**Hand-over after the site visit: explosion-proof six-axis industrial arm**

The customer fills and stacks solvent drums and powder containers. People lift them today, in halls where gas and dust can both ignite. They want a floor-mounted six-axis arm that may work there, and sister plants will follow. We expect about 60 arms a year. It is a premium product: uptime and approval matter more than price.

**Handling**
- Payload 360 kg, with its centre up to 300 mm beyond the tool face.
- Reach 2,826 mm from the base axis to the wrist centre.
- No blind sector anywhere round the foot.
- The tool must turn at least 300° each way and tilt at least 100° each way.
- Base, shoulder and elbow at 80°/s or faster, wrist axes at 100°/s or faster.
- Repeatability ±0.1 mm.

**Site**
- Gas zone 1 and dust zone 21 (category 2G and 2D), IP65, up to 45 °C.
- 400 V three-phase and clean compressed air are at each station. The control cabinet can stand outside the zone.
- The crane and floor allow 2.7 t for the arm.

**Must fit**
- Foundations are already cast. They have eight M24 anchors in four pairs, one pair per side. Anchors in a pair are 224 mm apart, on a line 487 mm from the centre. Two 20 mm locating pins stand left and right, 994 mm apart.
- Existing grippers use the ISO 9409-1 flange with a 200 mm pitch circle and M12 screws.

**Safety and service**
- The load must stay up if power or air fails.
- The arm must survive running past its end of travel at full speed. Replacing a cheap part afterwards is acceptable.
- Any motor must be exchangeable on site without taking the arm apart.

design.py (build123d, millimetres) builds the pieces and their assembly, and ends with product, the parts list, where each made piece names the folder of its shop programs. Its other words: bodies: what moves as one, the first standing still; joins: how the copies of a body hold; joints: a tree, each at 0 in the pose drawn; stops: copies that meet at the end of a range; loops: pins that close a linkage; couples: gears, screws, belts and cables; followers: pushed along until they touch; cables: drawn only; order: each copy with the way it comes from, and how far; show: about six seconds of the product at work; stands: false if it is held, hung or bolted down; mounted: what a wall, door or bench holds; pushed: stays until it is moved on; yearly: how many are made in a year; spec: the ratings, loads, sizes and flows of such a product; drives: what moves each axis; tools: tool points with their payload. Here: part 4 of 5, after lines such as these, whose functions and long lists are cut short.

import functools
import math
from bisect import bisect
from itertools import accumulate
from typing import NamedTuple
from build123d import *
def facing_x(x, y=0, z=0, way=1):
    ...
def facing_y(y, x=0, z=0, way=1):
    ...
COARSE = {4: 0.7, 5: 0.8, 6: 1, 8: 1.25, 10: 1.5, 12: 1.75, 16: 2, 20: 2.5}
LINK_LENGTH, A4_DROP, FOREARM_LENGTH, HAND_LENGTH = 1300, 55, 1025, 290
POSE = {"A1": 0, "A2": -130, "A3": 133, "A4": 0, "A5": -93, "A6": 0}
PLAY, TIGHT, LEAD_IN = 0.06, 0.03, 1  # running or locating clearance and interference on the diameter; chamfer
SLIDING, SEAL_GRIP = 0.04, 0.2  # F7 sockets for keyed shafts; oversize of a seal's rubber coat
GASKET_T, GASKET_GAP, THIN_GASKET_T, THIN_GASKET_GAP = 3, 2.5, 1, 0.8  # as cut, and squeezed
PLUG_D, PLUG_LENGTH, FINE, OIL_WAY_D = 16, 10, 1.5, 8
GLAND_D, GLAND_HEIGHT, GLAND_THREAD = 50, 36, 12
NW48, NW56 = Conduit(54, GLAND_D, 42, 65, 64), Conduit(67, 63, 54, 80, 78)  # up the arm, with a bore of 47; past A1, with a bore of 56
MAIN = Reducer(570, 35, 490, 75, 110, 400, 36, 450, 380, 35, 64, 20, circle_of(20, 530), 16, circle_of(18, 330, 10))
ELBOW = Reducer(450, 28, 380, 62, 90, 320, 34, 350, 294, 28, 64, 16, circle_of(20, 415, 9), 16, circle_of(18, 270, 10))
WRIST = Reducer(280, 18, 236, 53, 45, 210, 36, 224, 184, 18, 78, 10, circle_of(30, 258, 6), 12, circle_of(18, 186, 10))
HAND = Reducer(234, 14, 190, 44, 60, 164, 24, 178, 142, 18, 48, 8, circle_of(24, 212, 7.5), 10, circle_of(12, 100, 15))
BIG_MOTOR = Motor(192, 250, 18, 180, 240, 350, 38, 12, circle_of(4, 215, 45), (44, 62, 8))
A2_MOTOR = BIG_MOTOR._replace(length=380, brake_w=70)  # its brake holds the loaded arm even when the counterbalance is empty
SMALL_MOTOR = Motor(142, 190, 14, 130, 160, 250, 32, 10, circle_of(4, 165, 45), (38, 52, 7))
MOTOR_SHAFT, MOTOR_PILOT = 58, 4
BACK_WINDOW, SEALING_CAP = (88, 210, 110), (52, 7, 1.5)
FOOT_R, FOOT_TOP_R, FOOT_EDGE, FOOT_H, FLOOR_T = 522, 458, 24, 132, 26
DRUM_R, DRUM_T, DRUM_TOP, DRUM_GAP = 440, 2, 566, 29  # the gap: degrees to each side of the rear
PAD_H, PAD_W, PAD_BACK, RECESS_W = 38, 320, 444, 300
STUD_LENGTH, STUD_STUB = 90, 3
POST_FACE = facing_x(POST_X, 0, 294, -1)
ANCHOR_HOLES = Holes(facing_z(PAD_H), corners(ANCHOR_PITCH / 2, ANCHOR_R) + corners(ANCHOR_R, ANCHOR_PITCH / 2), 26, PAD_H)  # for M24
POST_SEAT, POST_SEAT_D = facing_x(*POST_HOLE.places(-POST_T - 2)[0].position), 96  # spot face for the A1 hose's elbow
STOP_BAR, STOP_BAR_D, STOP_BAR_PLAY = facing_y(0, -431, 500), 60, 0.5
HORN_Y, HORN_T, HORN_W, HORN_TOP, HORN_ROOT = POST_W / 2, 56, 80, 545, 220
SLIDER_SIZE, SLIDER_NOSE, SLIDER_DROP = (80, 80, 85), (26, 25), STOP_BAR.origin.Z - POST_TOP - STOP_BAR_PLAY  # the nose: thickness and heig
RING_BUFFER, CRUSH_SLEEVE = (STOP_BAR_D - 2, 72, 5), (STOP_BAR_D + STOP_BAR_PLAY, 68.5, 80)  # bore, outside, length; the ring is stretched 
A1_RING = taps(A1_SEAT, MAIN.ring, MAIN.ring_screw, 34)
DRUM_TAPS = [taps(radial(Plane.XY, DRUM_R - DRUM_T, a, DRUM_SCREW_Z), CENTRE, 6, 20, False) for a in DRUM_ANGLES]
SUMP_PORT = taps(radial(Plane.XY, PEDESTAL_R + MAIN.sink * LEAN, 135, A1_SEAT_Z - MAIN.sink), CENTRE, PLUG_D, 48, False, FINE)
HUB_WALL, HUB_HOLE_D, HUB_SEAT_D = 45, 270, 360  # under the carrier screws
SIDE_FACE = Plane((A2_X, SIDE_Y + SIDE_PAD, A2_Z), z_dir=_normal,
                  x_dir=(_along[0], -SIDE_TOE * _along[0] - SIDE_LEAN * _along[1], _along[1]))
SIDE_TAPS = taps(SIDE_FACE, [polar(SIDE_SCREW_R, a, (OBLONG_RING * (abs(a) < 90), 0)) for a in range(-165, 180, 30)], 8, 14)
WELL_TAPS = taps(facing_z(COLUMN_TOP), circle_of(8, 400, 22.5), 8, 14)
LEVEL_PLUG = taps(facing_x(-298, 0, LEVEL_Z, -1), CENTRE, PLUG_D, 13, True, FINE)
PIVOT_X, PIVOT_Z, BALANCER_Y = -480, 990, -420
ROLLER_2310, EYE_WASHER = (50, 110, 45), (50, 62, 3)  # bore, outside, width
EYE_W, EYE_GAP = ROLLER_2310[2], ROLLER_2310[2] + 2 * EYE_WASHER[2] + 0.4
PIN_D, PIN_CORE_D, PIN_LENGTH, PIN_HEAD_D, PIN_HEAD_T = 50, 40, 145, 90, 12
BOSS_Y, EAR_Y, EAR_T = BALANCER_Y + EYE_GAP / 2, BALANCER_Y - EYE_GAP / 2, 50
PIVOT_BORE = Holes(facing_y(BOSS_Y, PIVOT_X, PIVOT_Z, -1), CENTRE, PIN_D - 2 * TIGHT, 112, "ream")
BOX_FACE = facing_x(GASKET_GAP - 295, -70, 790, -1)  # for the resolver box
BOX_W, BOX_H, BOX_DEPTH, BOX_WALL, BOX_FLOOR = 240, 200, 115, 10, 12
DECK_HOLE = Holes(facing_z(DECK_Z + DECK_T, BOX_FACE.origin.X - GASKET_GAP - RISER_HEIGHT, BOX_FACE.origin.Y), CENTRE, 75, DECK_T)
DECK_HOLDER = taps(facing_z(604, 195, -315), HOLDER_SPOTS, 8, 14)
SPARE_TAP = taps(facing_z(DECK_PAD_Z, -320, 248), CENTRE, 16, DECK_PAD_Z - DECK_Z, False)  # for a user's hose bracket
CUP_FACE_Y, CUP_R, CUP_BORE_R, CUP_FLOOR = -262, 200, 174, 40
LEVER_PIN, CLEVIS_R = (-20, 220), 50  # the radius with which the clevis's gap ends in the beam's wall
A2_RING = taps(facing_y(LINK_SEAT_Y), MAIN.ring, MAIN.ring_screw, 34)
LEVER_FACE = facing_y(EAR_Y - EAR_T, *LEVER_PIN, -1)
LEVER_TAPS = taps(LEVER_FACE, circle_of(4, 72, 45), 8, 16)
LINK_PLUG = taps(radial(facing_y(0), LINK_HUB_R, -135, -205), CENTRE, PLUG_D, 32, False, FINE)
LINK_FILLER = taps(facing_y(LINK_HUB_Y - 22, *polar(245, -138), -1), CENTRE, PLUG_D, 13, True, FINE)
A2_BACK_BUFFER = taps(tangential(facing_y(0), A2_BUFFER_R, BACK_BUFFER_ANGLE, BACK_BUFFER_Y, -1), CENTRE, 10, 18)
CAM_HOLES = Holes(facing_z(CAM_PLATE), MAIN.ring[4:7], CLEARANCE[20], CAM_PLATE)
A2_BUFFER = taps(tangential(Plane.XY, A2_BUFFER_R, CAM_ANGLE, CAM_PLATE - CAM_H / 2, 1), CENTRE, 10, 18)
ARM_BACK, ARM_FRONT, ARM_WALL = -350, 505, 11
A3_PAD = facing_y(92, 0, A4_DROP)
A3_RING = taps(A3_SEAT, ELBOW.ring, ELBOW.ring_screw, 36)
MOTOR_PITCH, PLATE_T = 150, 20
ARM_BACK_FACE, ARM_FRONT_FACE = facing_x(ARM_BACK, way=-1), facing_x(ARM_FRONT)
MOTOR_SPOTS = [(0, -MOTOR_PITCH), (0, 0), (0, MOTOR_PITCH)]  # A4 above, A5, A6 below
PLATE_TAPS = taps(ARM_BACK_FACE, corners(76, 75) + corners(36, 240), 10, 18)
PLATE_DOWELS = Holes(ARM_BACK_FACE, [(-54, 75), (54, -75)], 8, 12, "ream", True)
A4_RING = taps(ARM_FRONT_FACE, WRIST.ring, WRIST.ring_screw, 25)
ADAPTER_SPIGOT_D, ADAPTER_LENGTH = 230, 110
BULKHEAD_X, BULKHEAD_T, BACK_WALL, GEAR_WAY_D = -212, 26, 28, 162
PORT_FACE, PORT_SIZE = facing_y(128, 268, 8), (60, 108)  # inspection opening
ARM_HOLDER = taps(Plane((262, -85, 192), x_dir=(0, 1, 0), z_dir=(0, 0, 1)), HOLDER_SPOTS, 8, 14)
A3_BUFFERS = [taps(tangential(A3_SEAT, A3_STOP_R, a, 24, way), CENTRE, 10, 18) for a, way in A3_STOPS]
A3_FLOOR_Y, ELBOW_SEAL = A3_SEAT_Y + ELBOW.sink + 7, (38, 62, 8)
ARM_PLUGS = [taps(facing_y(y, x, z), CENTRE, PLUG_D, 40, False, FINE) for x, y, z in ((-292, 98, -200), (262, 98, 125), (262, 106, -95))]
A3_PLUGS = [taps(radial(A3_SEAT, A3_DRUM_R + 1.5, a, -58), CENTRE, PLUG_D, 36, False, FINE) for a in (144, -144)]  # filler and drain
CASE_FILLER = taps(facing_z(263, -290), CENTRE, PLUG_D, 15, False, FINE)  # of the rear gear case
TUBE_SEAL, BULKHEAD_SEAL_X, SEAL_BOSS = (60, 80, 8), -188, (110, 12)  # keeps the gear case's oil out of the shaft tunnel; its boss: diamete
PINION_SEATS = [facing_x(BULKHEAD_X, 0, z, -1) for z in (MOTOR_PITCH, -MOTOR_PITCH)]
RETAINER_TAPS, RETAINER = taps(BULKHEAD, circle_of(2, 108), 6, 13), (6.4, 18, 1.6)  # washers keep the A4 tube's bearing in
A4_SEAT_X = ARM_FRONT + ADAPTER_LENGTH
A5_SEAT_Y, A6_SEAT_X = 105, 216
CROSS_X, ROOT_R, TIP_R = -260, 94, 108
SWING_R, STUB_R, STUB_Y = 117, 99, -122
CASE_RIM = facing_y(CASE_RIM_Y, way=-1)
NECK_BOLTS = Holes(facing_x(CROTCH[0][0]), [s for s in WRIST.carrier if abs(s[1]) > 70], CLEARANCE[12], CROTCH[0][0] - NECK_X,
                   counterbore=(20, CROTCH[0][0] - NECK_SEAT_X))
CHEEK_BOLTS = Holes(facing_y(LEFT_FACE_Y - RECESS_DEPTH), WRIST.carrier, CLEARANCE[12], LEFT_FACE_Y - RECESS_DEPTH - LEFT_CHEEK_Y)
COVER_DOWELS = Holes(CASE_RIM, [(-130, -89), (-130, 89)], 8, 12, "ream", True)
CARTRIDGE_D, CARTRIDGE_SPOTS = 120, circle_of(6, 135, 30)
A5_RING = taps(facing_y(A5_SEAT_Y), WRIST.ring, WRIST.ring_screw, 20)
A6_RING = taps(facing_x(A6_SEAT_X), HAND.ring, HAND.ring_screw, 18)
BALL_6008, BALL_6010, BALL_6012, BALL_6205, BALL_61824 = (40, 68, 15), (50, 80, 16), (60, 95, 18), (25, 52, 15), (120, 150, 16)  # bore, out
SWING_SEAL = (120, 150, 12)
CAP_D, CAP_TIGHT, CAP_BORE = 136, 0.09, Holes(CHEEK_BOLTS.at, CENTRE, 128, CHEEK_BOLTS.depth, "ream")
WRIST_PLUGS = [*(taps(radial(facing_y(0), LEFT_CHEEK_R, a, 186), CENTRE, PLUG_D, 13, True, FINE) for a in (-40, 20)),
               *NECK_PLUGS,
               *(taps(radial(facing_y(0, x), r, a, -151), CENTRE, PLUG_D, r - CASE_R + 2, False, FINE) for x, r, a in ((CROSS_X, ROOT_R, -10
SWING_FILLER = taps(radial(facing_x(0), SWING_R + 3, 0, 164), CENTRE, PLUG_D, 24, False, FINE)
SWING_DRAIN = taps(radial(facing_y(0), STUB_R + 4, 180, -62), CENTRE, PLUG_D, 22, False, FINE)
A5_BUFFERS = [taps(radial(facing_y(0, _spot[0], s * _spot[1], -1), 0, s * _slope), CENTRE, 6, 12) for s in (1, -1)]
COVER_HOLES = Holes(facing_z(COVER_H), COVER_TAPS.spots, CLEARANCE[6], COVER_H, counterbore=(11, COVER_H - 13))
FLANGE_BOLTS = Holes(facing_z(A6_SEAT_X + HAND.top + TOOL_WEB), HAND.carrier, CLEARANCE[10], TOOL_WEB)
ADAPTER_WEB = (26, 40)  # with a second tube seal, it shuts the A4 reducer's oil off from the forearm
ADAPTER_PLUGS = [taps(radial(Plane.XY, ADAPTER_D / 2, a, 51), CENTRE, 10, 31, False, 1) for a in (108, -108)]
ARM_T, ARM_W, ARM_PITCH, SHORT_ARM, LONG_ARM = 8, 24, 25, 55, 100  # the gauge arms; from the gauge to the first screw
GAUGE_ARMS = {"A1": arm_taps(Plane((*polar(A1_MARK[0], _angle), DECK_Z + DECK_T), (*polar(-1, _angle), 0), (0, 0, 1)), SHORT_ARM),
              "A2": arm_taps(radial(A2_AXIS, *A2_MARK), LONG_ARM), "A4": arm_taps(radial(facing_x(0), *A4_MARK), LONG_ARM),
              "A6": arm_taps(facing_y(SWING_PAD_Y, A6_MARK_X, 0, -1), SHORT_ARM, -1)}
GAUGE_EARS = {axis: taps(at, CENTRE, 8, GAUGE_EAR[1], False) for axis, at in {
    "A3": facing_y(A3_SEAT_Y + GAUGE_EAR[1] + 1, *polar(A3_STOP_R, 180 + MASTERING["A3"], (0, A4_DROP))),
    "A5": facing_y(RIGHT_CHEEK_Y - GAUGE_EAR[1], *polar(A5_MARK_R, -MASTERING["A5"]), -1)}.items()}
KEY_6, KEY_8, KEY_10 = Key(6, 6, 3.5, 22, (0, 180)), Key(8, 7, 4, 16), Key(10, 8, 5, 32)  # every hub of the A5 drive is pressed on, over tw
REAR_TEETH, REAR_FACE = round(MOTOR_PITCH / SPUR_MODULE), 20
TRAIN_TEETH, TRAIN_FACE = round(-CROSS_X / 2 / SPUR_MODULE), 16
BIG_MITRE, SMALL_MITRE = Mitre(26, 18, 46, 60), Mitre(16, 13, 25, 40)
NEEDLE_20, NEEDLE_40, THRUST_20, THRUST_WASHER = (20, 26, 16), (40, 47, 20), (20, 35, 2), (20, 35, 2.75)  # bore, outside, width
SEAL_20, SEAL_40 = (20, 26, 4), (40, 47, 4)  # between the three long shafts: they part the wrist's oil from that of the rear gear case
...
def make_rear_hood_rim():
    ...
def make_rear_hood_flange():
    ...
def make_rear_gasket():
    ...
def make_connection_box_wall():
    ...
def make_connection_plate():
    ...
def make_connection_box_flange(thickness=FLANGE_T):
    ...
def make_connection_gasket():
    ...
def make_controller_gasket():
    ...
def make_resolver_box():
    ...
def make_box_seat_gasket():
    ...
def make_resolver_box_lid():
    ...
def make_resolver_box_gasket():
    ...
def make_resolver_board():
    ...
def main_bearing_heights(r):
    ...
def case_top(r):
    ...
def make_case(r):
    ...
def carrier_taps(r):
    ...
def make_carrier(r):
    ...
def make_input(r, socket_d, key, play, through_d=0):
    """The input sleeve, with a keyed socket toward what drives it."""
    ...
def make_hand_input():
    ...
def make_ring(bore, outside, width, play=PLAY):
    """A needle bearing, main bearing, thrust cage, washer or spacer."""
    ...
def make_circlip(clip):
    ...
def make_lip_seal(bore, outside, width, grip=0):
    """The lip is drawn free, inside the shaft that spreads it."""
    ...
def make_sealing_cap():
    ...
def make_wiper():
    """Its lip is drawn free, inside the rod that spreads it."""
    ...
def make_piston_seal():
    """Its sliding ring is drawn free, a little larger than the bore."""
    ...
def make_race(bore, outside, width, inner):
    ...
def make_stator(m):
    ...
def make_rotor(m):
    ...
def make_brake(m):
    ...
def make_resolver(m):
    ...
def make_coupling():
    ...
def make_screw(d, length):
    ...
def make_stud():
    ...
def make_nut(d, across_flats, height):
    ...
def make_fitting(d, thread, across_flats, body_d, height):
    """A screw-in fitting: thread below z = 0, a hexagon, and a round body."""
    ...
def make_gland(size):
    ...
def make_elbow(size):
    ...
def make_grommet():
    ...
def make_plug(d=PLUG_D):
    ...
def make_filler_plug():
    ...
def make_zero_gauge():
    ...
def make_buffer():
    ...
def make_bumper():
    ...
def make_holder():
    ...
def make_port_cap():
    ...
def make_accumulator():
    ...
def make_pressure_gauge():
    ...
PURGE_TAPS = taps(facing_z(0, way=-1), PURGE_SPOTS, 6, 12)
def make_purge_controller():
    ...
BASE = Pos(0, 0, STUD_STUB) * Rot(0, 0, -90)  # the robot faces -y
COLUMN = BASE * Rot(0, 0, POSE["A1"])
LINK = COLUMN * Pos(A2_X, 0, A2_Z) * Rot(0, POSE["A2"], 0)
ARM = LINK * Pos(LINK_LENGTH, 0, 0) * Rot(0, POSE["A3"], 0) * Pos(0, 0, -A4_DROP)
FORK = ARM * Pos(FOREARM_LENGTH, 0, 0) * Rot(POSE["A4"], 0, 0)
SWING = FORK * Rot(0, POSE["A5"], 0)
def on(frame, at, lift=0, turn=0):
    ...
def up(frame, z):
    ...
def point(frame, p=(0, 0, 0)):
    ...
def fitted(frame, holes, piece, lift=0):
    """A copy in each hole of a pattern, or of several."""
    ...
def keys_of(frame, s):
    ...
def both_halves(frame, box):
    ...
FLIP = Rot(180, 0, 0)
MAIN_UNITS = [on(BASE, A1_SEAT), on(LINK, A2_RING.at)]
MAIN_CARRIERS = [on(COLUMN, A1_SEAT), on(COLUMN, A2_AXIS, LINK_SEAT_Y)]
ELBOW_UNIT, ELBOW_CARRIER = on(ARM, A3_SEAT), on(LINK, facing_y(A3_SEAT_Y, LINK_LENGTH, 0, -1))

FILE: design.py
WRIST_UNITS = [on(ARM, facing_x(A4_SEAT_X)), on(SWING, A5_RING.at)]
WRIST_CARRIERS = [on(FORK, facing_x(A4_SEAT_X - FOREARM_LENGTH)), on(FORK, A5_RING.at)]
HAND_UNIT, FLANGE = on(SWING, A6_RING.at), on(SWING, facing_x(0), 0, POSE["A6"])
ADAPTER, PLATE, CAM = on(ARM, ARM_FRONT_FACE), on(ARM, ARM_BACK_FACE), up(MAIN_UNITS[1], MAIN.flange_t)

# half a pitch brings each wheel's gap to its mate's tooth
TUBE_TURN, ROD_TURN, REAR_TURN = 180 / BIG_MITRE.teeth, 180 / SMALL_MITRE.teeth, 180 / REAR_TEETH
HAND_TURN = TUBE_TURN - POSE["A5"]
STOOL = up(MAIN_CARRIERS[0], MAIN.top)
BIG_MOTORS = [up(STOOL, STOOL_H) * Rot(0, 0, 180), up(MAIN_CARRIERS[1], MAIN.top) * Rot(0, 0, 180), on(ARM, A3_PAD, 0, 180)]
BIG_ROTORS = [m * Rot(0, 0, 180) for m in BIG_MOTORS]
SMALL_MOTORS = [PLATE * Pos(x, y, PLATE_T) for x, y in MOTOR_SPOTS]
SMALL_ROTORS = [m * Rot(0, 0, a) for m, a in zip(SMALL_MOTORS, (TUBE_TURN + REAR_TURN, -ROD_TURN, TUBE_TURN + REAR_TURN))]
A4_LINE, A6_LINE, A5_LINE = (on(ARM, facing_x(x), 0, a) for x, a in ((A4_TUBE_X, TUBE_TURN), (A6_TUBE_X, TUBE_TURN), (ROD_X, ROD_TURN)))
DRIVE_LINES = [up(STOOL, -MOTOR_SHAFT), on(ARM, facing_y(ELBOW_SHAFT_Y, 0, A4_DROP))]
CROSS, IDLE, TRUNNION = (on(FORK, facing_y(0, x, 0, -1)) for x in (CROSS_X, CROSS_X / 2, 0))
SLEEVES, THROUGH_LINE = (CROSS, TRUNNION), up(TRUNNION, -A5_SHAFT_Y)
APEX = on(FORK, facing_x(CROSS_X, way=-1))
IDLERS = [up(IDLE, z + 0.5) * Rot(0, 0, 180 / TRAIN_TEETH) for z in (INNER_TRAIN, OUTER_TRAIN)]
IDLER_GEARS = [IDLERS[0], up(IDLERS[1], BALL_6205[2]) * FLIP]  # shoulder to shoulder
THRUSTS = [*(up(at, MITRE_THRUST - THRUST_STACK) for at in (APEX, CROSS)), *(up(s, SLEEVE_END) for s in SLEEVES), up(A6_LINE, -THRUST_STACK)]
BUSH = up(A6_LINE, (A6_TUBE.length - STEADY_BUSH[2]) / 2)
BEARINGS_6008 = [up(WRIST_CARRIERS[0], WRIST.top - BALL_6008[2]), *(up(s, z) for s in SLEEVES for z in CARTRIDGE_BEARINGS)]
REAR_BEARING, SWING_BEARING = on(ARM, facing_x(BULKHEAD_X)), on(SWING, facing_y(STUB_Y + SWING_SEAL[2] + 1))
PINION_BEARINGS = [on(ARM, at, -BALL_6010[2]) for at in PINION_SEATS]

LEVER_END = (COLUMN.inverse() * LINK * Pos(LEVER_PIN[0], BALANCER_Y, LEVER_PIN[1])).position
PULL = LEVER_END - Vector(PIVOT_X, BALANCER_Y, PIVOT_Z)
BALANCER = COLUMN * Pos(PIVOT_X, BALANCER_Y, PIVOT_Z) * Rot(0, math.degrees(math.atan2(-PULL.Z, PULL.X)), 0)
PISTON_X = PULL.length - ROD_EYE_LENGTH - ROD_LENGTH
MANIFOLD, ROD = on(BALANCER, facing_x(MANIFOLD_X)), on(BALANCER, facing_x(PISTON_X))
HEAD, BARREL, PIVOT = up(MANIFOLD, MANIFOLD_SIZE[2]), on(BALANCER, facing_x(BARREL_X)), on(COLUMN, PIVOT_BORE.at, BOSS_Y - EAR_Y)
EYES = [on(BALANCER, facing_y(-EYE_W / 2), 0, 180), on(BALANCER, facing_y(-EYE_W / 2, PULL.length))]
PISTON = up(ROD, PISTON_SOCKET - PISTON_H)

WELL, SIDE, ELBOW_PAD, REAR = on(COLUMN, WELL_TAPS.at), on(COLUMN, SIDE_FACE), on(ARM, A3_PAD), up(PLATE, PLATE_T)
POST, BOX, COVER = on(BASE, POST_FACE), on(COLUMN, BOX_FACE, GASKET_GAP), on(FORK, CASE_RIM, THIN_GASKET_GAP)
PLUG_PLATE, BOARD = up(POST, WALL_FOOT + BASE_HOOD_H), BOX * Pos(*BOARD_SPOT, BOX_FLOOR + STANDOFF_H)
WALL_GLANDS = [*(on(up(ELBOW_PAD, WALL_FOOT), at) for at in A3_GLANDS), *(on(half, REAR_GLAND) for half in both_halves(REAR, REAR_HOOD))]
BENDS = [on(BOX, BOX_GLANDS[1].at, 0, 70), WALL_GLANDS[0] * Rot(0, 0, -18), WALL_GLANDS[2] * Rot(0, 0, -102), on(BASE, POST_SEAT, 0, -25)]
HATCH, REAR_RIM, BAR = on(up(ELBOW_PAD, WALL_FOOT), HATCH_FACE), up(REAR, WALL_FOOT + REAR_HOOD_H), on(BASE, STOP_BAR)
ARM_FRAMES = {"A1": COLUMN, "A6": SWING, "A2": COLUMN, "A4": FORK}  # the short arms, then the long
GAUGES = {**{axis: on(frame, GAUGE_ARMS[axis].at, ARM_T) for axis, frame in ARM_FRAMES.items()},
          "A3": on(ARM, GAUGE_EARS["A3"].at), "A5": on(FORK, GAUGE_EARS["A5"].at)}
OIL_PLUGS = {"A1": [on(COLUMN, LEVEL_PLUG.at, -1)], "A2": [on(LINK, LINK_PLUG.at, -1)], "A3": [on(ARM, h.at, -1) for h in A3_PLUGS],
             "forearm": [on(ARM, h.at) for h in (*ARM_PLUGS, CASE_FILLER)], "wrist": [on(FORK, h.at, -1) for h in WRIST_PLUGS],
             "swing": [on(SWING, SWING_DRAIN.at, -4)], "balancer": [on(MANIFOLD, h.at) for h in GALLERY_PLUGS]}
FILLERS = [on(LINK, LINK_FILLER.at), on(SWING, SWING_FILLER.at)]
ANCHORS = ANCHOR_HOLES._replace(spots=ANCHOR_HOLES.spots[1:3])  # as shipped; before it moves, all eight holes get an M24 anchor
A2_PLAIN_RING = A2_RING._replace(spots=[s for s in MAIN.ring if s not in CAM_HOLES.spots])

if __name__ == "__main__":
    plug, buffer, gauge, holder = make_plug(), make_buffer(), make_zero_gauge(), make_holder()
    main_case, main_carrier, wrist_case, wrist_carrier = make_case(MAIN), make_carrier(MAIN), make_case(WRIST), make_carrier(WRIST)
    big_stator, small_stator = make_stator(BIG_MOTOR), make_stator(SMALL_MOTOR)
    big_mitre, small_mitre, mitre_sleeve, cartridge = make_big_mitre_gear(), make_small_mitre_gear(), make_mitre_sleeve(), make_cartridge()
    sleeve_gear, shaft_gear, idler = make_sleeve_gear(), make_shaft_gear(), make_idler()
    main_bearings = lambda r, units: [up(u, z) * make_ring(r.core_d, r.race_d, r.race_w) for u in units for z in main_bearing_heights(r)]
    output_seals = lambda r, units: [up(u, case_top(r) - 10) * make_lip_seal(r.carrier_d, r.race_d, 10) for u in units]
    assembly = Compound(children=[
        BASE * make_base(),  # Base-1
        BASE * make_drum(),  # Drum-1
        up(BASE, FLOOR_T) * make_trough_liner(),  # Trough liner-1
        BAR * make_stop_bar(),  # Stop bar-1

        BASE * Pos(STOP_BAR.origin - (0, 0, SLIDER_DROP)) * make_stop_slider(),  # Stop slider-1
        *[up(BAR, z) * make_crush_sleeve() for z in (-HORN_Y, HORN_Y - CRUSH_SLEEVE[2])],  # Crush sleeve
        *[up(BAR, z) * make_ring(*RING_BUFFER, 0) for z in (CRUSH_SLEEVE[2] - HORN_Y, HORN_Y - CRUSH_SLEEVE[2] - RING_BUFFER[2])],  # Ring buffer
        *[up(BAR, z + END_PLAY) * make_circlip(CLIP_60) for z in STOP_BAR_GROOVES],  # Bar circlip
        COLUMN * make_column(),  # Column-1
        LINK * make_link_arm(),  # Link arm-1
        CAM * make_stop_cam(),  # Stop cam-1
        ARM * make_forearm(),  # Forearm-1
        PLATE * make_motor_plate(),  # Motor plate-1
        ADAPTER * make_wrist_adapter(),  # Wrist adapter-1
        FORK * make_wrist_body(),  # Wrist body-1
        on(FORK, CASE_RIM) * make_cover_gasket(),  # Cover gasket-1
        COVER * make_side_cover(),  # Side cover-1
        on(FORK, CAP_BORE.at) * make_centring_cap(),  # Centring cap-1
        SWING * make_swing_housing(),  # Swing housing-1
        FLANGE * make_tool_flange(),  # Tool flange-1

        *[u * main_case for u in MAIN_UNITS],  # Main reducer case
        *[u * main_carrier for u in MAIN_CARRIERS],  # Main reducer carrier
        *[u * make_input(MAIN, BIG_MOTOR.shaft_d, KEY_10, SLIDING) for u in MAIN_CARRIERS],  # Main reducer input
        *main_bearings(MAIN, MAIN_UNITS),  # Main reducer bearing
        *output_seals(MAIN, MAIN_UNITS),  # Main reducer seal
        ELBOW_UNIT * make_case(ELBOW),  # Elbow reducer case-1
        ELBOW_CARRIER * make_carrier(ELBOW),  # Elbow reducer carrier-1
        ELBOW_UNIT * make_input(ELBOW, BIG_MOTOR.shaft_d, KEY_10, SLIDING),  # Elbow reducer input-1
        *main_bearings(ELBOW, [ELBOW_UNIT]),  # Elbow reducer bearing
        *output_seals(ELBOW, [ELBOW_UNIT]),  # Elbow reducer seal
        *[u * wrist_case for u in WRIST_UNITS],  # Wrist reducer case
        *[u * wrist_carrier for u in WRIST_CARRIERS],  # Wrist reducer carrier
        WRIST_UNITS[0] * Rot(0, 0, TUBE_TURN) * make_input(WRIST, A4_TUBE.d, KEY_8, PLAY, A4_TUBE.bore),  # A4 reducer input-1
        WRIST_CARRIERS[1] * make_input(WRIST, A5_SHAFT.d, KEY_6, -TIGHT),  # A5 reducer input-1
        *main_bearings(WRIST, WRIST_UNITS),  # Wrist reducer bearing
        *output_seals(WRIST, WRIST_UNITS),  # Wrist reducer seal
        HAND_UNIT * make_case(HAND),  # Flange reducer case-1
        up(FLANGE, A6_SEAT_X) * make_carrier(HAND),  # Flange reducer carrier-1
        HAND_UNIT * Rot(0, 0, HAND_TURN) * make_hand_input(),  # Flange reducer input-1
        *main_bearings(HAND, [HAND_UNIT]),  # Flange reducer bearing
        *output_seals(HAND, [HAND_UNIT]),  # Flange reducer seal
        up(FLANGE, A6_SEAT_X + HAND.top - SEALING_CAP[1] - LEAD_IN) * make_sealing_cap(),  # Sealing cap-1

        *[m * big_stator for m in BIG_MOTORS[::2]],  # Main motor stator
        *[m * make_rotor(BIG_MOTOR) for m in BIG_ROTORS[::2]],  # Main motor rotor
        *[m * make_brake(BIG_MOTOR) for m in BIG_MOTORS[::2]],  # Main motor brake
        *[m * make_resolver(BIG_MOTOR) for m in BIG_MOTORS[::2]],  # Main motor resolver
        *[up(m, -MOTOR_PILOT) * make_lip_seal(*BIG_MOTOR.seal) for m in BIG_MOTORS[::2]],  # Main motor seal
        BIG_MOTORS[1] * make_stator(A2_MOTOR),  # Shoulder motor stator-1
        BIG_ROTORS[1] * make_rotor(A2_MOTOR),  # Shoulder motor rotor-1
        BIG_MOTORS[1] * make_brake(A2_MOTOR),  # Shoulder motor brake-1
        BIG_MOTORS[1] * make_resolver(A2_MOTOR),  # Shoulder motor resolver-1
        up(BIG_MOTORS[1], -MOTOR_PILOT) * make_lip_seal(*A2_MOTOR.seal),  # Shoulder motor seal-1
        *[m * small_stator for m in SMALL_MOTORS],  # Wrist motor stator
        *[m * make_rotor(SMALL_MOTOR) for m in SMALL_ROTORS],  # Wrist motor rotor
        *[m * make_brake(SMALL_MOTOR) for m in SMALL_MOTORS],  # Wrist motor brake
        *[m * make_resolver(SMALL_MOTOR) for m in SMALL_MOTORS],  # Wrist motor resolver
        *[up(m, -MOTOR_PILOT) * make_lip_seal(*SMALL_MOTOR.seal) for m in SMALL_MOTORS],  # Wrist motor seal

        STOOL * make_motor_stool(),  # Motor stool-1
        *[at * make_drive_shaft() for at in DRIVE_LINES],  # Drive shaft
        on(ARM, facing_y(A3_FLOOR_Y + 1, 0, A4_DROP)) * make_lip_seal(*ELBOW_SEAL, SEAL_GRIP),  # Drive shaft seal-1
        up(SMALL_ROTORS[0], ARM_BACK - PLATE_T - A4_WHEEL_X - REAR_FACE) * make_a4_pinion(),  # A4 pinion-1
        up(SMALL_ROTORS[1], ARM_BACK - PLATE_T - HUB_X) * FLIP * make_coupling(),  # Coupling-1
        up(SMALL_ROTORS[2], ARM_BACK - PLATE_T - A6_WHEEL_X - REAR_FACE) * make_a6_pinion(),  # A6 pinion-1
        up(A4_LINE, A4_WHEEL_X - A4_TUBE_X) * make_a4_wheel(),  # A4 wheel-1
        up(A6_LINE, A6_WHEEL_X - A6_TUBE_X) * make_a6_wheel(),  # A6 wheel-1
        A4_LINE * make_a4_tube(),  # A4 tube-1
        A6_LINE * make_a6_tube(),  # A6 tube-1
        A5_LINE * make_a5_rod(),  # A5 rod-1
        *[at * big_mitre for at in (APEX * Rot(0, 0, -TUBE_TURN), on(SWING, facing_x(0), 0, HAND_TURN))],  # Big mitre gear
        *[at * small_mitre for at in (APEX * Rot(0, 0, -ROD_TURN), CROSS)],  # Small mitre gear
        *[s * mitre_sleeve for s in SLEEVES],  # Mitre sleeve
        *[s * cartridge for s in SLEEVES],  # Cartridge
        *[up(s, sum(CARTRIDGE_GROOVE[1:]) / 2) * Torus((CARTRIDGE_GROOVE[0] + CARTRIDGE_D) / 4, CARTRIDGE_O_RING[1] / 2) for s in SLEEVES],  # Cartridge O-ring
        up(CROSS, SMALL_MITRE.front) * make_cross_shaft(),  # Cross shaft-1
        THROUGH_LINE * make_a5_shaft(),  # A5 shaft-1
        *[up(s, INNER_TRAIN + TRAIN_FACE) * FLIP * sleeve_gear for s in SLEEVES],  # Sleeve gear
        *[up(s, OUTER_TRAIN + TRAIN_FACE) * FLIP * shaft_gear for s in SLEEVES],  # Shaft gear
        *[at * idler for at in IDLER_GEARS],  # Idler
        IDLE * make_idler_pin(),  # Idler pin-1
        up(IDLERS[0], BALL_6205[2]) * make_idler_spacer(),  # Idler spacer-1
        *keys_of(A5_LINE, A5_ROD) + keys_of(up(CROSS, SMALL_MITRE.front), CROSS_SHAFT) + keys_of(THROUGH_LINE, A5_SHAFT),  # Small key
        *keys_of(A4_LINE, A4_TUBE) + keys_of(A6_LINE, A6_TUBE) + [on(s, key_seat(KEY_8, A6_TUBE.d, SLEEVE_KEY)) * make_key(KEY_8) for s in SLEEVES],  # Key
        *[on(at, key_seat(KEY_10, BIG_MOTOR.shaft_d, DRIVE_KEY)) * make_key(KEY_10) for at in DRIVE_LINES],  # Large key
        *[up(at, z + END_PLAY) * make_circlip(CLIP_40)
          for at, z in [(A6_LINE, z) for z in A6_TUBE_GROOVES] + [(s, SLEEVE_GROOVE) for s in SLEEVES]],  # Circlip
        *[up(at, z + END_PLAY) * make_circlip(CLIP_20) for at, z in [(A5_LINE, ROD_GROOVE)] + [(s, TRAIN_GROOVE) for s in SLEEVES]],  # Rod circlip
        *[up(A4_LINE, z + END_PLAY) * make_circlip(CLIP_60) for z in A4_TUBE_GROOVES],  # Tube circlip
        up(IDLE, IDLER_GROOVE + END_PLAY) * make_circlip(CLIP_25),  # Idler circlip-1
        *[up(at, -CLIP_52.t - END_PLAY) * make_circlip(CLIP_52) for at in IDLER_GEARS],  # Idler bore circlip
        *[at * make_race(*BALL_6008, True) for at in BEARINGS_6008],  # Mitre bearing inner
        *[at * make_race(*BALL_6008, False) for at in BEARINGS_6008],  # Mitre bearing outer
        *[at * make_race(*BALL_6205, True) for at in IDLERS],  # Idler bearing inner
        *[at * make_race(*BALL_6205, False) for at in IDLERS],  # Idler bearing outer
        REAR_BEARING * make_race(*BALL_6012, True),  # Tube bearing inner-1
        REAR_BEARING * make_race(*BALL_6012, False),  # Tube bearing outer-1
        *fitted(ARM, RETAINER_TAPS, make_ring(*RETAINER, 0)),  # Retainer
        *[at * make_race(*BALL_6010, True) for at in PINION_BEARINGS],  # Pinion bearing inner
        *[at * make_race(*BALL_6010, False) for at in PINION_BEARINGS],  # Pinion bearing outer
        SWING_BEARING * make_race(*BALL_61824, True),  # Swing bearing inner-1
        SWING_BEARING * make_race(*BALL_61824, False),  # Swing bearing outer-1
        on(SWING, facing_y(STUB_Y + SWING_SEAL[2], way=-1)) * make_lip_seal(*SWING_SEAL, SEAL_GRIP),  # Swing seal-1
        *[up(at, z) * make_ring(*NEEDLE_20) for at, z0, z1 in [(A6_LINE, 0, A6_TUBE.length)] + [(s, MITRE_THRUST, SLEEVE_END) for s in SLEEVES]
          for z in (z0, z1 - NEEDLE_20[2])] + [up(A6_LINE, A6_TUBE.length - NEEDLE_SPAN - NEEDLE_20[2]) * make_ring(*NEEDLE_20)],  # Needle bearing
        A4_LINE * make_ring(*NEEDLE_40),  # Tube needle bearing-1
        *[up(at, THRUST_WASHER[2]) * make_ring(*THRUST_20) for at in THRUSTS],  # Thrust bearing
        *[up(at, z) * make_ring(*THRUST_WASHER) for at in THRUSTS for z in (0, THRUST_STACK - THRUST_WASHER[2])],  # Thrust washer
        BUSH * make_steady_bush(),  # Steady bush-1
        *[up(BUSH, z) * Torus((BUSH_GROOVE[0] + A6_TUBE.bore) / 4, BUSH_O_RING[1] / 2) for z in BUSH_RINGS_Z],  # Bush O-ring
        *fitted(A6_LINE, BUSH_PIN_HOLES, make_ring(0, *BUSH_PIN, 0), -BUSH_PIN[1] - 1),  # Bush pin
        *[at * make_lip_seal(*TUBE_SEAL, SEAL_GRIP) for at in (up(ADAPTER, ADAPTER_WEB[1]) * FLIP, on(ARM, facing_x(BULKHEAD_SEAL_X + 1)))],  # A4 tube seal
        up(A4_LINE, A4_TUBE.length) * FLIP * make_lip_seal(*SEAL_40, SEAL_GRIP),  # A6 tube seal-1
        up(A6_LINE, A6_TUBE.length - NEEDLE_SPAN - NEEDLE_20[2]) * FLIP * make_lip_seal(*SEAL_20, SEAL_GRIP),  # A5 rod seal-1

        EYES[0] * make_rear_eye(),  # Rear eye-1
        on(BALANCER, facing_x(BOTTOM_X)) * make_cylinder_bottom(),  # Cylinder bottom-1
        BARREL * make_barrel(),  # Barrel-1
        MANIFOLD * make_manifold(),  # Manifold-1
        HEAD * make_cylinder_head(),  # Cylinder head-1
        PISTON * make_piston(),  # Piston-1
        ROD * make_piston_rod(),  # Piston rod-1
        EYES[1] * make_rod_eye(),  # Rod eye-1
        PIVOT * make_pivot_pin(),  # Pivot pin-1
        PIVOT * make_pivot_cap(),  # Pivot cap-1
        on(LINK, LEVER_FACE) * make_lever_pin(),  # Lever pin-1
        *[eye * make_race(*ROLLER_2310, True) for eye in EYES],  # Eye bearing inner
        *[eye * make_race(*ROLLER_2310, False) for eye in EYES],  # Eye bearing outer
        *[up(eye, z) * make_ring(*EYE_WASHER, 0.2) for eye in EYES for z in (EYE_W, -EYE_WASHER[2])],  # Eye washer
        up(EYES[0], -CLIP_110.t - END_PLAY) * make_circlip(CLIP_110),  # Eye circlip-1
        up(PISTON, (PISTON_H - PISTON_SEAL[2]) / 2) * make_piston_seal(),  # Piston seal-1
        *[up(PISTON, z + 0.15) * make_ring(GUIDE_BAND[0], BORE_D - PLAY, GUIDE_BAND[2] - 0.3, 0) for z in GUIDE_BAND_Z],  # Guide band
        up(ROD, PISTON_SOCKET / 2) * Torus((ROD_O_GROOVE[0] + ROD_D) / 4, ROD_O_RING[1] / 2),  # Rod O-ring-1
        up(HEAD, -GLAND_SPIGOT / 2) * Torus((O_GROOVE[0] + HEAD_D) / 4, O_RING[1] / 2),  # O-ring-1
        *[up(HEAD, z + SEAL_GROOVE[1] - ROD_SEAL[2]) * make_lip_seal(*ROD_SEAL, SEAL_GRIP) for z in ROD_SEALS_Z],  # Rod seal
        up(HEAD, WIPER_Z) * make_wiper(),  # Wiper-1
        *fitted(MANIFOLD, PORTS, make_accumulator()),  # Accumulator
        MANIFOLD * GAUGE_PORTS.places()[0] * make_pressure_gauge(),  # Pressure gauge-1
        MANIFOLD * GAUGE_PORTS.places()[1] * make_fitting(12, 10, 19, 16, 30),  # Filling valve-1
        MANIFOLD * GAUGE_PORTS.places()[2] * make_fitting(12, 10, 22, 20, 60),  # Relief valve-1
        MANIFOLD * GAUGE_PORTS.places()[3] * make_fitting(12, 10, 19, 16, 36),  # Let-down valve-1
        *fitted(BARREL, BREATHER_TAP, make_fitting(8, 8, 13, 11, 12)),  # Breather
        *[on(eye, h.at) * make_fitting(6, 6, 7, 6.5, 9) for eye, h in zip(EYES, GREASE_TAPS)],  # Grease nipple

        WELL * make_a1_gasket(),  # A1 gasket-1
        up(WELL, GASKET_GAP) * make_a1_hood_flange(),  # A1 hood flange-1
        *[at * make_a1_hood_wall() for at in both_halves(WELL, A1_HOOD)],  # A1 hood wall
        up(WELL, WALL_FOOT + A1_HOOD_H) * make_a1_hood_lid(),  # A1 hood lid-1
        SIDE * make_a2_gasket(),  # A2 gasket-1
        up(SIDE, GASKET_GAP) * make_a2_hood_flange(),  # A2 hood flange-1
        up(SIDE, WALL_FOOT) * make_a2_hood_shell(),  # A2 hood shell-1
        up(SIDE, WALL_FOOT + A2_HOOD_H) * make_a2_hood_lid(),  # A2 hood lid-1
        *fitted(up(SIDE, WALL_FOOT + A2_HOOD_H), TEST_PORT, make_fitting(8, 8, 17, 14, 14)),  # Test nipple
        ELBOW_PAD * make_a3_gasket(),  # A3 gasket-1
        up(ELBOW_PAD, GASKET_GAP) * make_a3_hood_flange(),  # A3 hood flange-1
        up(ELBOW_PAD, WALL_FOOT) * make_a3_hood_front(),  # A3 hood front-1
        up(ELBOW_PAD, WALL_FOOT) * make_a3_hood_back(),  # A3 hood back-1
        up(ELBOW_PAD, WALL_FOOT + A3_HOOD_H) * make_a3_hood_lid(),  # A3 hood lid-1
        up(HATCH, -SHEET_T - FLANGE_T) * make_hatch_frame(),  # Hatch frame-1
        HATCH * make_hatch_gasket(),  # Hatch gasket-1
        up(HATCH, GASKET_GAP) * make_hatch(),  # Hatch-1
        REAR * make_rear_gasket(),  # Rear gasket-1
        up(REAR, GASKET_GAP) * make_rear_hood_flange(),  # Rear hood flange-1
        REAR_RIM * make_rear_hood_rim(),  # Rear hood rim-1
        up(REAR_RIM, FLANGE_T) * make_rear_lid_gasket(),  # Rear lid gasket-1
        *[at * make_rear_hood_wall() for at in both_halves(REAR, REAR_HOOD)],  # Rear hood wall
        up(REAR_RIM, WALL_FOOT) * make_rear_hood_lid(),  # Rear hood lid-1
        POST * make_connection_gasket(),  # Connection gasket-1
        up(POST, GASKET_GAP) * make_connection_box_flange(),  # Connection box flange-1
        *[at * make_connection_box_wall() for at in both_halves(POST, BASE_HOOD)],  # Connection box wall
        PLUG_PLATE * make_connection_plate(),  # Connection plate-1
        *fitted(PLUG_PLATE, SOCKETS[0], make_fitting(SOCKETS[0].d, 12, 70, 66, 55)),  # Motor socket
        *fitted(PLUG_PLATE, SOCKETS[1], make_fitting(SOCKETS[1].d, 12, 36, 32, 36)),  # Data socket
        *fitted(PLUG_PLATE, EARTH_TAP, make_fitting(8, 12, 13, 10, 24)),  # Earth stud
        PLUG_PLATE * Pos(*PURGE_SPOT, FLANGE_T) * make_controller_gasket(),  # Controller gasket-1
        PLUG_PLATE * Pos(*PURGE_SPOT, FLANGE_T + GASKET_GAP) * make_purge_controller(),  # Purge controller-1
        on(COLUMN, BOX_FACE) * make_box_seat_gasket(),  # Box seat gasket-1
        BOX * make_resolver_box(),  # Resolver box-1
        up(BOX, BOX_DEPTH) * make_resolver_box_gasket(),  # Resolver box gasket-1
        up(BOX, BOX_DEPTH + GASKET_GAP) * make_resolver_box_lid(),  # Resolver box lid-1
        BOARD * make_resolver_board(),  # Resolver board-1
        *fitted(BOX, BOARD_TAPS, make_ring(4.3, 8, STANDOFF_H)),  # Board spacer

        on(BOX, BOX_GLANDS[0].at) * make_gland(NW56),  # Hose gland-1
        BENDS[3] * make_elbow(NW56),  # Hose elbow-1
        WALL_GLANDS[1] * make_gland(NW48),  # Gland-1
        on(COLUMN, DECK_HOLE.at) * make_grommet(),  # Grommet-1
        *[at * make_elbow(NW48) for at in BENDS[:3]],  # Conduit elbow
        WALL_GLANDS[3] * make_fitting(GLAND_D, 12, 60, 56, 45),  # Exhaust valve-1
        *[up(at, -SHEET_T - 6) * make_nut(GLAND_D, 58, 6) for at in WALL_GLANDS],  # Gland nut
        *[on(frame, h.at) * holder for frame, h in ((COLUMN, DECK_HOLDER), (ARM, ARM_HOLDER))],  # Conduit holder
        on(ARM, PORT_FACE) * make_port_cap(),  # Inspection cap-1
        *fitted(CAM, A2_BUFFER, buffer) + fitted(ARM, A3_BUFFERS, buffer) + fitted(LINK, A2_BACK_BUFFER, buffer),  # Buffer
        *fitted(FORK, A5_BUFFERS, make_bumper()),  # Wrist bumper
        *[up(GAUGES[axis], -ARM_T) * make_short_gauge_arm() for axis in ("A1", "A6")],  # Short gauge arm
        *[up(GAUGES[axis], -ARM_T) * make_long_gauge_arm() for axis in ("A2", "A4")],  # Long gauge arm
        *[GAUGES[axis] * gauge for axis in POSE],  # Zero gauge

        *[at * plug for places in OIL_PLUGS.values() for at in places],  # Oil plug
        *fitted(ADAPTER, ADAPTER_PLUGS, make_plug(ADAPTER_PLUGS[0].d), -1),  # Small oil plug
        *[at * make_filler_plug() for at in FILLERS],  # Filler plug
        on(BASE, SUMP_PORT.at, 1) * make_fitting(PLUG_D, 12, 19, 17, 18),  # Oil valve-1
        *fitted(ARM, PLATE_DOWELS, make_ring(0, 8, 20, 0), -11) + fitted(FORK, COVER_DOWELS, make_ring(0, 8, 20, 0), -11),  # Dowel

        *fitted(BASE, ANCHORS, make_stud(), STUD_LENGTH - STUD_STUB - PAD_H),  # Anchor stud
        *fitted(BASE, ANCHORS, make_ring(21, 37, 3, 0)),  # Anchor washer
        *fitted(BASE, ANCHORS, make_nut(20, 30, 18), 3),  # Anchor nut
        *fitted(BASE, DRUM_TAPS, make_screw(6, 12), DRUM_T),  # Drum screw
        *fitted(BASE, A1_RING, make_screw(20, 65), MAIN.flange_t),  # A1 ring screw
        *fitted(MAIN_CARRIERS[0], carrier_taps(MAIN)[0], make_screw(16, 70), HUB_WALL),  # A1 carrier screw
        *fitted(LINK, A2_PLAIN_RING, make_screw(20, 65), MAIN.flange_t),  # A2 ring screw
        *fitted(CAM, CAM_HOLES, make_screw(20, 75)),  # Cam screw
        *fitted(MAIN_CARRIERS[1], carrier_taps(MAIN)[0], make_screw(16, 70), HUB_WALL),  # A2 carrier screw
        *fitted(ARM, A3_RING, make_screw(16, 60), ELBOW.flange_t),  # A3 ring screw
        *fitted(ELBOW_CARRIER, carrier_taps(ELBOW), make_screw(16, 70), CUP_FLOOR),  # A3 carrier screw
        *fitted(STOOL, STOOL_HOLES, make_screw(12, 240), BIG_MOTOR.flange_t),  # Stool screw
        *[m * Pos(x, y, BIG_MOTOR.flange_t) * make_screw(12, 40) for m in BIG_MOTORS[1:] for x, y in BIG_MOTOR.holes],  # Main motor screw
        *fitted(PLATE, PLATE_MOTOR_TAPS, make_screw(10, 30), SMALL_MOTOR.flange_t),  # Wrist motor screw
        *fitted(ARM, PLATE_TAPS, make_screw(10, 35), PLATE_T),  # Plate screw
        *fitted(ARM, A4_RING, make_screw(10, 150), ADAPTER_LENGTH + WRIST.flange_t),  # A4 ring screw
        *fitted(FORK, NECK_BOLTS, make_screw(12, 160), -NECK_BOLTS.counterbore[1]),  # A4 carrier screw
        *fitted(SWING, A5_RING, make_screw(10, 35), WRIST.flange_t),  # A5 ring screw
        *fitted(FORK, CHEEK_BOLTS, make_screw(12, 70)),  # A5 carrier screw
        *fitted(SWING, A6_RING, make_screw(8, 30), HAND.flange_t),  # A6 ring screw
        *fitted(FLANGE, FLANGE_BOLTS, make_screw(10, 30)),  # A6 carrier screw
        *[c for s in SLEEVES for c in fitted(s, CARTRIDGE_HOLES, make_screw(6, 12), -CARTRIDGE_HOLES.counterbore[1])],  # Cartridge screw
        *fitted(COVER, COVER_HOLES, make_screw(6, 25), -COVER_HOLES.counterbore[1]),  # Cover screw
        *fitted(HEAD, HEAD_HOLES, make_screw(10, 35)),  # Head screw
        *fitted(LINK, LEVER_TAPS, make_screw(8, 25), PIN_HEAD_T),  # Pin screw
        *fitted(PIVOT, PIVOT_TAPS, make_screw(8, 20), PIVOT_CAP_T),  # Pivot cap screw
        *fitted(CAM, A2_BUFFER, make_screw(10, 25), 10) + fitted(ARM, A3_BUFFERS, make_screw(10, 25), 10)
        + fitted(LINK, A2_BACK_BUFFER, make_screw(10, 25), 10),  # Buffer screw
        *[c for axis, frame in ARM_FRAMES.items() for c in fitted(frame, GAUGE_ARMS[axis], make_screw(6, 16), ARM_T)],  # Gauge screw
        *fitted(COLUMN, SPARE_TAP, make_screw(16, 20)),  # Blanking screw
        *fitted(ARM, RETAINER_TAPS, make_screw(6, 12), RETAINER[2]),  # Retainer screw
        *fitted(COLUMN, WELL_TAPS, make_screw(8, 20), WALL_FOOT),  # A1 hood screw
        *fitted(COLUMN, SIDE_TAPS, make_screw(8, 20), WALL_FOOT),  # A2 hood screw
        *fitted(ARM, A3_HOOD_TAPS, make_screw(6, 20), WALL_FOOT),  # A3 hood screw
        *[PLATE * Pos(x, y) * FLIP * make_screw(6, 30) for x, y in REAR_HOOD_SPOTS],  # Rear hood screw
        PLATE * Pos(*STRAP_TAP.spots[0]) * FLIP * make_screw(6, 12),  # Earth screw-1
        *fitted(REAR_RIM, REAR_RIM_TAPS, make_screw(6, 20), WALL_FOOT),  # Rear lid screw
        *[HATCH * Pos(x, y, GASKET_GAP + SHEET_T) * make_screw(6, 16) for x, y in HATCH_TAPS.spots],  # Hatch screw
        *fitted(BASE, POST_TAPS, make_screw(6, 20), WALL_FOOT),  # Connection box screw
        *[PLUG_PLATE * Pos(x, y) * FLIP * make_screw(6, 20) for x, y in PURGE_HOLES.spots],  # Controller screw
        *fitted(BOX, BOX_HOLES, make_screw(8, 25)),  # Box screw
        *fitted(BOX, BOX_LID_TAPS, make_screw(6, 20), WALL_FOOT),  # Lid screw
        *fitted(BOX, BOARD_TAPS, make_screw(4, 20), STANDOFF_H + BOARD_T),  # Board screw
        *fitted(COLUMN, DECK_HOLDER, make_screw(8, 20), 10) + fitted(ARM, ARM_HOLDER, make_screw(8, 20), 10),  # Holder screw
    ])


# ---------------------------------------------------------------- pieces

ORANGE, BLACK = "#f4631a paint", "#26282c paint"
IRON, CAST_ALU, ALU, SHEET_ALU = "ductile iron", "aluminium A356", "aluminium 6061-T6", "aluminium 5052-H32"
GEAR_STEEL, SHAFT_STEEL, WELD_STEEL, ALLOY_STEEL = "case-hardening steel 16MnCr5", "hardened shaft steel", "structural steel S355", "alloy steel 42CrMo4"
RATIOS = {"A1": 185, "A2": 219, "A3": 201, "A4": 153, "A5": 153, "A6": 105}


def made(material, finish, *names, **more):
    return {n: {"folder": n.lower().replace(" ", "_"), "material": material, "finish": finish, **more} for n in names}


def threads(*patterns):
    return [{"male": False, "d": h.d, "pitch": h.pitch, "from": point(p), "to": point(p, (0, 0, -h.depth))} for h in patterns for p in h.places()]


def thread(d, pitch, z0, z1, male=True):
    return {"male": male, "d": d, "pitch": pitch, "from": [0, 0, z0], "to": [0, 0, z1]}


def bought(name, finish, grams, material="steel", **more):
    return {"bought": name, "finish": finish, "material": material, "grams": grams, **more}


def reducer_pieces(name, sold_as, r, inputs, case, carrier, sleeve, bearing):
    return {f"{name} case": bought(sold_as, ORANGE, case), f"{name} carrier": bought(sold_as, "blackened steel", carrier, threads=threads(*carrier_taps(r))),
            f"{name} bearing": bought(sold_as, "steel", bearing), f"{name} seal": bought(sold_as, "black rubber", bearing // 20, "rubber FKM"),
            **{n: bought(sold_as, "steel", sleeve) for n in inputs or [f"{name} input"]}}


def motor_pieces(name, sold_as, *grams):
    metal = zip(("stator", "rotor", "brake", "resolver"), (BLACK, "steel", "zinc steel", "copper"), grams)
    return {**{f"{name} {part}": bought(sold_as, finish, g) for part, finish, g in metal}, f"{name} seal": bought(sold_as, "black rubber", grams[-1], "rubber FKM")}


def bearing_pieces(name, sold_as, grams):
    return {f"{name} {ring}": bought(sold_as, "steel", round(grams * share)) for ring, share in (("inner", 0.4), ("outer", 0.6))}


def screws(finish, sizes):
    return {f"{name} screw": {"bought": f"ISO4762 {size}", "finish": finish} for name, size in sizes.items()}


PIECES = {
    **made(IRON, ORANGE, "Base", "Column", "Link arm", "Wrist body", "Swing housing"),
    **made(CAST_ALU, ORANGE, "Forearm", "Side cover"),  # the forearm is ordered from the foundry in temper T6
    **made(CAST_ALU, BLACK, "Resolver box"),
    **made(ALU, ORANGE, "Wrist adapter", "Centring cap"),
    **made(ALU, BLACK, "Motor plate", "Motor stool"),
    **made(WELD_STEEL, ORANGE, "Stop cam", "Short gauge arm", "Long gauge arm"),
    **made("mild steel S235", "zinc steel", "Crush sleeve"),
    **made("steel DC01", "#17181a paint", "Drum", "Trough liner"),
    **made(ALLOY_STEEL, "blackened steel", "Tool flange", "Stop bar", "Stop slider"),
    **made(ALLOY_STEEL, "steel", "Drive shaft"),
    # The gears run at up to 24 m/s: after hardening they go out to a gear grinder, who takes 0.1 off each flank and finishes it to grade 5.
    **made(GEAR_STEEL, "steel", *WHEELS, "A4 pinion", "A6 pinion", "Big mitre gear", "Small mitre gear", "Mitre sleeve", "Pivot pin", "Lever pin"),
    **made(SHAFT_STEEL, "steel", "A4 tube", "A6 tube", "A5 rod", "Cross shaft", "A5 shaft"),
    **made("steel C45", "steel", "Cartridge", "Idler pin", "Idler spacer"),
    **made("phosphor bronze", "bronze", "Steady bush"),
    **made(WELD_STEEL, BLACK, "Rear eye", "Cylinder bottom", "Barrel", "Manifold", "Pivot cap"),
    **made(WELD_STEEL, BLACK, "Rod eye", threads=threads(ROD_EYE_TAP)),
    **made("cast iron", BLACK, "Cylinder head"),
    **made("cast iron", "cast iron", "Piston", threads=[thread(*ROD_THREAD, PISTON_H, 0, False)]),
    **made(ALLOY_STEEL, "chrome", "Piston rod", threads=[thread(*ROD_THREAD, -4, -ROD_END), thread(*ROD_THREAD, ROD_LENGTH + 4, ROD_LENGTH + ROD_END)]),
    **made(SHEET_ALU, BLACK, "A1 hood flange", "A1 hood wall", "A1 hood lid", "A2 hood flange", "A2 hood shell", "A2 hood lid", "A3 hood flange", "A3 hood front",
           "A3 hood back", "A3 hood lid", "Rear hood flange", "Rear hood wall", "Rear hood lid", "Connection box flange", "Connection box wall",
           "Connection plate", "Resolver box lid", "Hatch frame", "Hatch", "Rear hood rim"),
    **made("rubber NBR", "black rubber", "A1 gasket", "A2 gasket", "A3 gasket", "Rear gasket", "Connection gasket", "Controller gasket", "Resolver box gasket",
           "Box seat gasket", "Cover gasket", "Hatch gasket", "Rear lid gasket"),
    **made("FR4", "green", "Resolver board"),
    **reducer_pieces("Main reducer", "cycloidal reducer 9000 N m with main bearings, 185:1 (A1) or 219:1 (A2)", MAIN, None, 72000, 112000, 3800, 9000),
    **reducer_pieces("Elbow reducer", "cycloidal reducer 7000 N m with main bearings, 201:1", ELBOW, None, 38000, 62000, 2300, 5000),
    **reducer_pieces("Wrist reducer", "hollow cycloidal reducer 2450 N m with main bearings, 153:1", WRIST, ["A4 reducer input", "A5 reducer input"], 6200, 17500, 1600, 1600),
    **reducer_pieces("Flange reducer", "cycloidal reducer 1225 N m with main bearings, 105:1", HAND, None, 5900, 12500, 2300, 1100),
    **motor_pieces("Main motor", "AC servomotor 400 V 7.5 kW, 48 N m at standstill, 150 N m peak, with 24 V brake of 70 N m, resolver, thermistor and FKM shaft seal",
                   26000, 14000, 4300, 400, 20),
    **motor_pieces("Shoulder motor", "AC servomotor 400 V 7.5 kW, 48 N m at standstill, 150 N m peak, with 24 V brake of 120 N m, resolver, thermistor and FKM shaft seal",
                   26600, 14200, 7500, 400, 20),
    **motor_pieces("Wrist motor", "AC servomotor 400 V 4 kW, 20 N m at standstill, 50 N m peak, with 24 V brake of 22 N m, resolver, thermistor and FKM shaft seal",
                   11500, 5400, 1800, 400, 12),
    **bearing_pieces("Mitre bearing", "ball bearing 6008, 40 x 68 x 15", 190),
    **bearing_pieces("Tube bearing", "ball bearing 6012, 60 x 95 x 18", 420),
    **bearing_pieces("Swing bearing", "ball bearing 61824, 120 x 150 x 16", 650),
    **bearing_pieces("Idler bearing", "ball bearing 6205 C3, 25 x 52 x 15", 130),
    **bearing_pieces("Pinion bearing", "ball bearing 6010, 50 x 80 x 16", 260),
    **bearing_pieces("Eye bearing", "sealed spherical roller bearing BS2-2310-2RS, 50 x 110 x 45", 2100),  # C 228 kN, C0 224 kN
    "Needle bearing": bought("needle bearing HK2016", "steel", 16),
    "Tube needle bearing": bought("needle bearing HK4020", "steel", 50),
    "Thrust bearing": bought("needle thrust bearing AXK2035", "steel", 5),
    "Thrust washer": bought("bearing washer LS2035", "steel", 14),
    "Bush O-ring": {"bought": "ORING 22x1.5", "material": "rubber FKM"},
    "Cartridge O-ring": {"bought": "ORING 115x3", "material": "rubber FKM"},
    "Bush pin": {"bought": "ISO2338 3x8"},
    "A4 tube seal": bought("shaft seal 60 x 80 x 8", "brown rubber", 25, "rubber FKM"),
    "A6 tube seal": bought("shaft seal 40 x 47 x 4", "brown rubber", 3, "rubber FKM"),
    "A5 rod seal": bought("shaft seal 20 x 26 x 4", "brown rubber", 2, "rubber FKM"),
    "Drive shaft seal": bought("shaft seal 38 x 62 x 8", "brown rubber", 20, "rubber FKM"),
    "Swing seal": bought("shaft seal 120 x 150 x 12", "brown rubber", 100, "rubber FKM"),
    "Sealing cap": bought("rubber-coated sealing cap VK 52 x 7", "black rubber", 20, "rubber NBR"),
    "Rod seal": bought("U-ring rod seal 45 x 55 x 7.3 to ISO 5597, 250 bar", "black rubber", 6, "rubber NBR"),
    "Wiper": bought("wiper seal 45 x 53 x 8 to ISO 6195 A", "black rubber", 4, "rubber NBR"),
    "Piston seal": bought("compact piston seal 90 x 74.5 x 6.3 to ISO 7425-1, 400 bar", "black rubber", 14, "rubber NBR"),
    "Guide band": bought("guide band 9.7 x 1.5, PTFE with bronze", "brown plastic", 12, "PTFE", flexible=True),
    "O-ring": {"bought": "ORING 86x5", "material": "rubber NBR"},
    "Rod O-ring": {"bought": "ORING 39x3", "material": "rubber NBR"},
    "Eye washer": bought("support washer DIN 988 S 50 x 62 x 3", "steel", 25),
    "Coupling": bought("backlash-free plug-in jaw coupling 60 N m, steel hubs, bore 32 with one keyway and 20 with two", "blackened steel", 1100),
    "Small key": bought("parallel key DIN 6885 A 6x6x22", "steel", 6),
    "Key": bought("parallel key DIN 6885 A 8x7x16", "steel", 6),
    "Large key": bought("parallel key DIN 6885 A 10x8x32", "steel", 19),
    "Circlip": bought("circlip DIN 471 40x1.75", "blackened steel", 6, "spring steel", flexible=True),
    "Rod circlip": bought("circlip DIN 471 20x1.2", "blackened steel", 1, "spring steel", flexible=True),
    "Idler circlip": bought("circlip DIN 471 25x1.2", "blackened steel", 2, "spring steel", flexible=True),
    "Bar circlip": bought("circlip DIN 471 60x2", "blackened steel", 13, "spring steel", flexible=True),
    "Tube circlip": bought("circlip DIN 471 60x2", "blackened steel", 13, "spring steel", flexible=True),
    "Idler bore circlip": bought("circlip DIN 472 52x2", "blackened steel", 8, "spring steel", flexible=True),
    "Eye circlip": bought("circlip DIN 472 110x4", "blackened steel", 65, "spring steel", flexible=True),
    "Retainer": bought("wide washer ISO 7093 6.4 x 18 x 1.6", "steel", 3),
    "Dowel": {"bought": "ISO2338 8x20"},  # m6 in H7, both drawn at 8
    "Accumulator": bought("diaphragm accumulator 2.8 l, 250 bar, with a fusible plug on its gas side", BLACK, 8200, threads=[thread(PORTS.d, FINE, 0, -16)]),
    "Pressure gauge": bought("pressure gauge 63, 250 bar", "stainless steel", 200, threads=[thread(12, FINE, 0, -10)]),
    "Filling valve": bought("filling check valve M12x1.5", "zinc steel", 60, threads=[thread(12, FINE, 0, -10)]),
    "Relief valve": bought("type-tested, leak-free pressure relief valve M12x1.5, sealed at 230 bar", "zinc steel", 140, threads=[thread(12, FINE, 0, -10)]),
    "Let-down valve": bought("needle let-down valve M12x1.5, 400 bar, with hose nipple and cap", "zinc steel", 70, threads=[thread(12, FINE, 0, -10)]),
    "Breather": bought("sintered breather plug M8", "brass", 10, "brass", threads=[thread(8, COARSE[8], 0, -8)]),
    "Grease nipple": bought("grease nipple DIN 71412 A M6", "zinc steel", 3, threads=[thread(6, COARSE[6], 0, -6)]),
    "Test nipple": bought("pressure test nipple M8", "brass", 20, "brass", threads=[thread(8, COARSE[8], 0, -8)]),
    "Motor socket": bought("Ex d circular power connector M50, 40 poles, 630 V, 70 A continuous, keyed, screw-locked", "nickel", 600, "brass", threads=[thread(GLAND_D, FINE, 0, -12)]),
    "Data socket": bought("Ex d circular signal connector M25, 12 poles, keyed, screw-locked", "nickel", 110, "brass", threads=[thread(25, FINE, 0, -12)]),
    "Earth stud": bought("earth stud M8", "brass", 20, "brass", threads=[thread(8, COARSE[8], 0, -12)]),
    "Purge controller": bought("Ex px purge controller 24 V 5 W with air valve and pressure sensor", BLACK, 5500, "aluminium", threads=threads(PURGE_TAPS)),
    "Exhaust valve": bought("purge exhaust valve M50 with spark arrestor, flow switch and 50 Pa pressure switch", BLACK, 350, "aluminium", threads=[thread(GLAND_D, FINE, 0, -12)]),
    "Gland": bought("sealed conduit gland NW48 M50x1.5, antistatic", "black plastic", 70, "PA6", threads=[thread(GLAND_D, FINE, 0, -12)]),
    "Conduit elbow": bought("sealed swivel conduit elbow 90 degrees NW48 M50x1.5, antistatic", "black plastic", 190, "PA6", threads=[thread(GLAND_D, FINE, 0, -12)]),
    "Hose gland": bought("sealed conduit gland NW56 M63x1.5, antistatic", "black plastic", 110, "PA6", threads=[thread(NW56.thread, FINE, 0, -12)]),
    "Hose elbow": bought("sealed swivel conduit elbow 90 degrees NW56 M63x1.5, antistatic", "black plastic", 280, "PA6", threads=[thread(NW56.thread, FINE, 0, -12)]),
    "Gland nut": bought("gland lock nut M50x1.5", "nickel", 45, "brass", threads=[thread(GLAND_D, FINE, 0, 6, False)]),
    "Conduit holder": bought("conduit holder NW48", "black plastic", 260, "PA6"),
    "Grommet": bought("grommet for conduit NW56, hole 75", "black rubber", 30, "rubber NBR"),
    "Inspection cap": bought("oval push-in cap 108 x 60", "black rubber", 40, "rubber NBR"),
    "Ring buffer": bought("rubber ring 58 x 72 x 5, 90 Shore A", "black rubber", 8, "rubber NBR"),
    "Buffer": bought("stop buffer 46 x 46 x 52, polyurethane 70 Shore D", "white plastic", 115, "polyurethane"),
    "Wrist bumper": bought("stop bumper 30 x 7 with M6 stud", "black plastic", 16, threads=[thread(6, COARSE[6], 0, -10)]),
    "Zero gauge": bought("mastering gauge cartridge M8 with cap", ORANGE, 35, threads=[thread(8, COARSE[8], 0, -8)]),
    "Oil plug": bought("screw plug DIN 906 M16x1.5", ORANGE, 12, threads=[thread(PLUG_D, FINE, 0, -PLUG_LENGTH)]),
    "Small oil plug": bought("screw plug DIN 906 M10x1", ORANGE, 4, threads=[thread(10, 1, 0, -PLUG_LENGTH)]),
    "Filler plug": bought("screw plug DIN 910 M16x1.5", ORANGE, 35, threads=[thread(PLUG_D, FINE, 0, -PLUG_LENGTH)]),
    "Oil valve": bought("self-closing oil fill and drain valve with cap, taper thread M16x1.5", "brass", 45, "brass", threads=[thread(PLUG_D, FINE, 0, -12)]),
    "Board spacer": bought("spacer 8 x 4.3 x 12", "brass", 4, "brass"),
    "Anchor stud": {"bought": f"ROD M20x{STUD_LENGTH}"},
    "Anchor washer": {"bought": "ISO7089 M20"},
    "Anchor nut": {"bought": "ISO4032 M20"},
    # Steel screws are class 10.9, on the reducers 12.9; in aluminium they get the torque of class 8.8. All go in with thread locker, which also seals
    # the through threads; the faces of reducers, adapter, motors and motor plate get flange sealant, and the glands have a sealing ring. None of these
    # is drawn
    **screws(ORANGE, {"A2 ring": "M20x65", "Cam": "M20x75", "A3 ring": "M16x60", "A3 carrier": "M16x70", "A4 ring": "M10x150", "A4 carrier": "M12x160",
                      "A5 ring": "M10x35", "A5 carrier": "M12x70", "A6 ring": "M8x30", "Cover": "M6x25", "Gauge": "M6x16", "Blanking": "M16x20"}),
    **screws("blackened steel", {"A1 ring": "M20x65", "A1 carrier": "M16x70", "A2 carrier": "M16x70", "A6 carrier": "M10x30", "Main motor": "M12x40", "Stool": "M12x240",
                                 "Wrist motor": "M10x30", "Plate": "M10x35", "Cartridge": "M6x12", "Head": "M10x35", "Pin": "M8x25", "Buffer": "M10x25",
                                 "A1 hood": "M8x20", "A2 hood": "M8x20", "Box": "M8x25", "Holder": "M8x20", "Pivot cap": "M8x20", "Retainer": "M6x12"}),
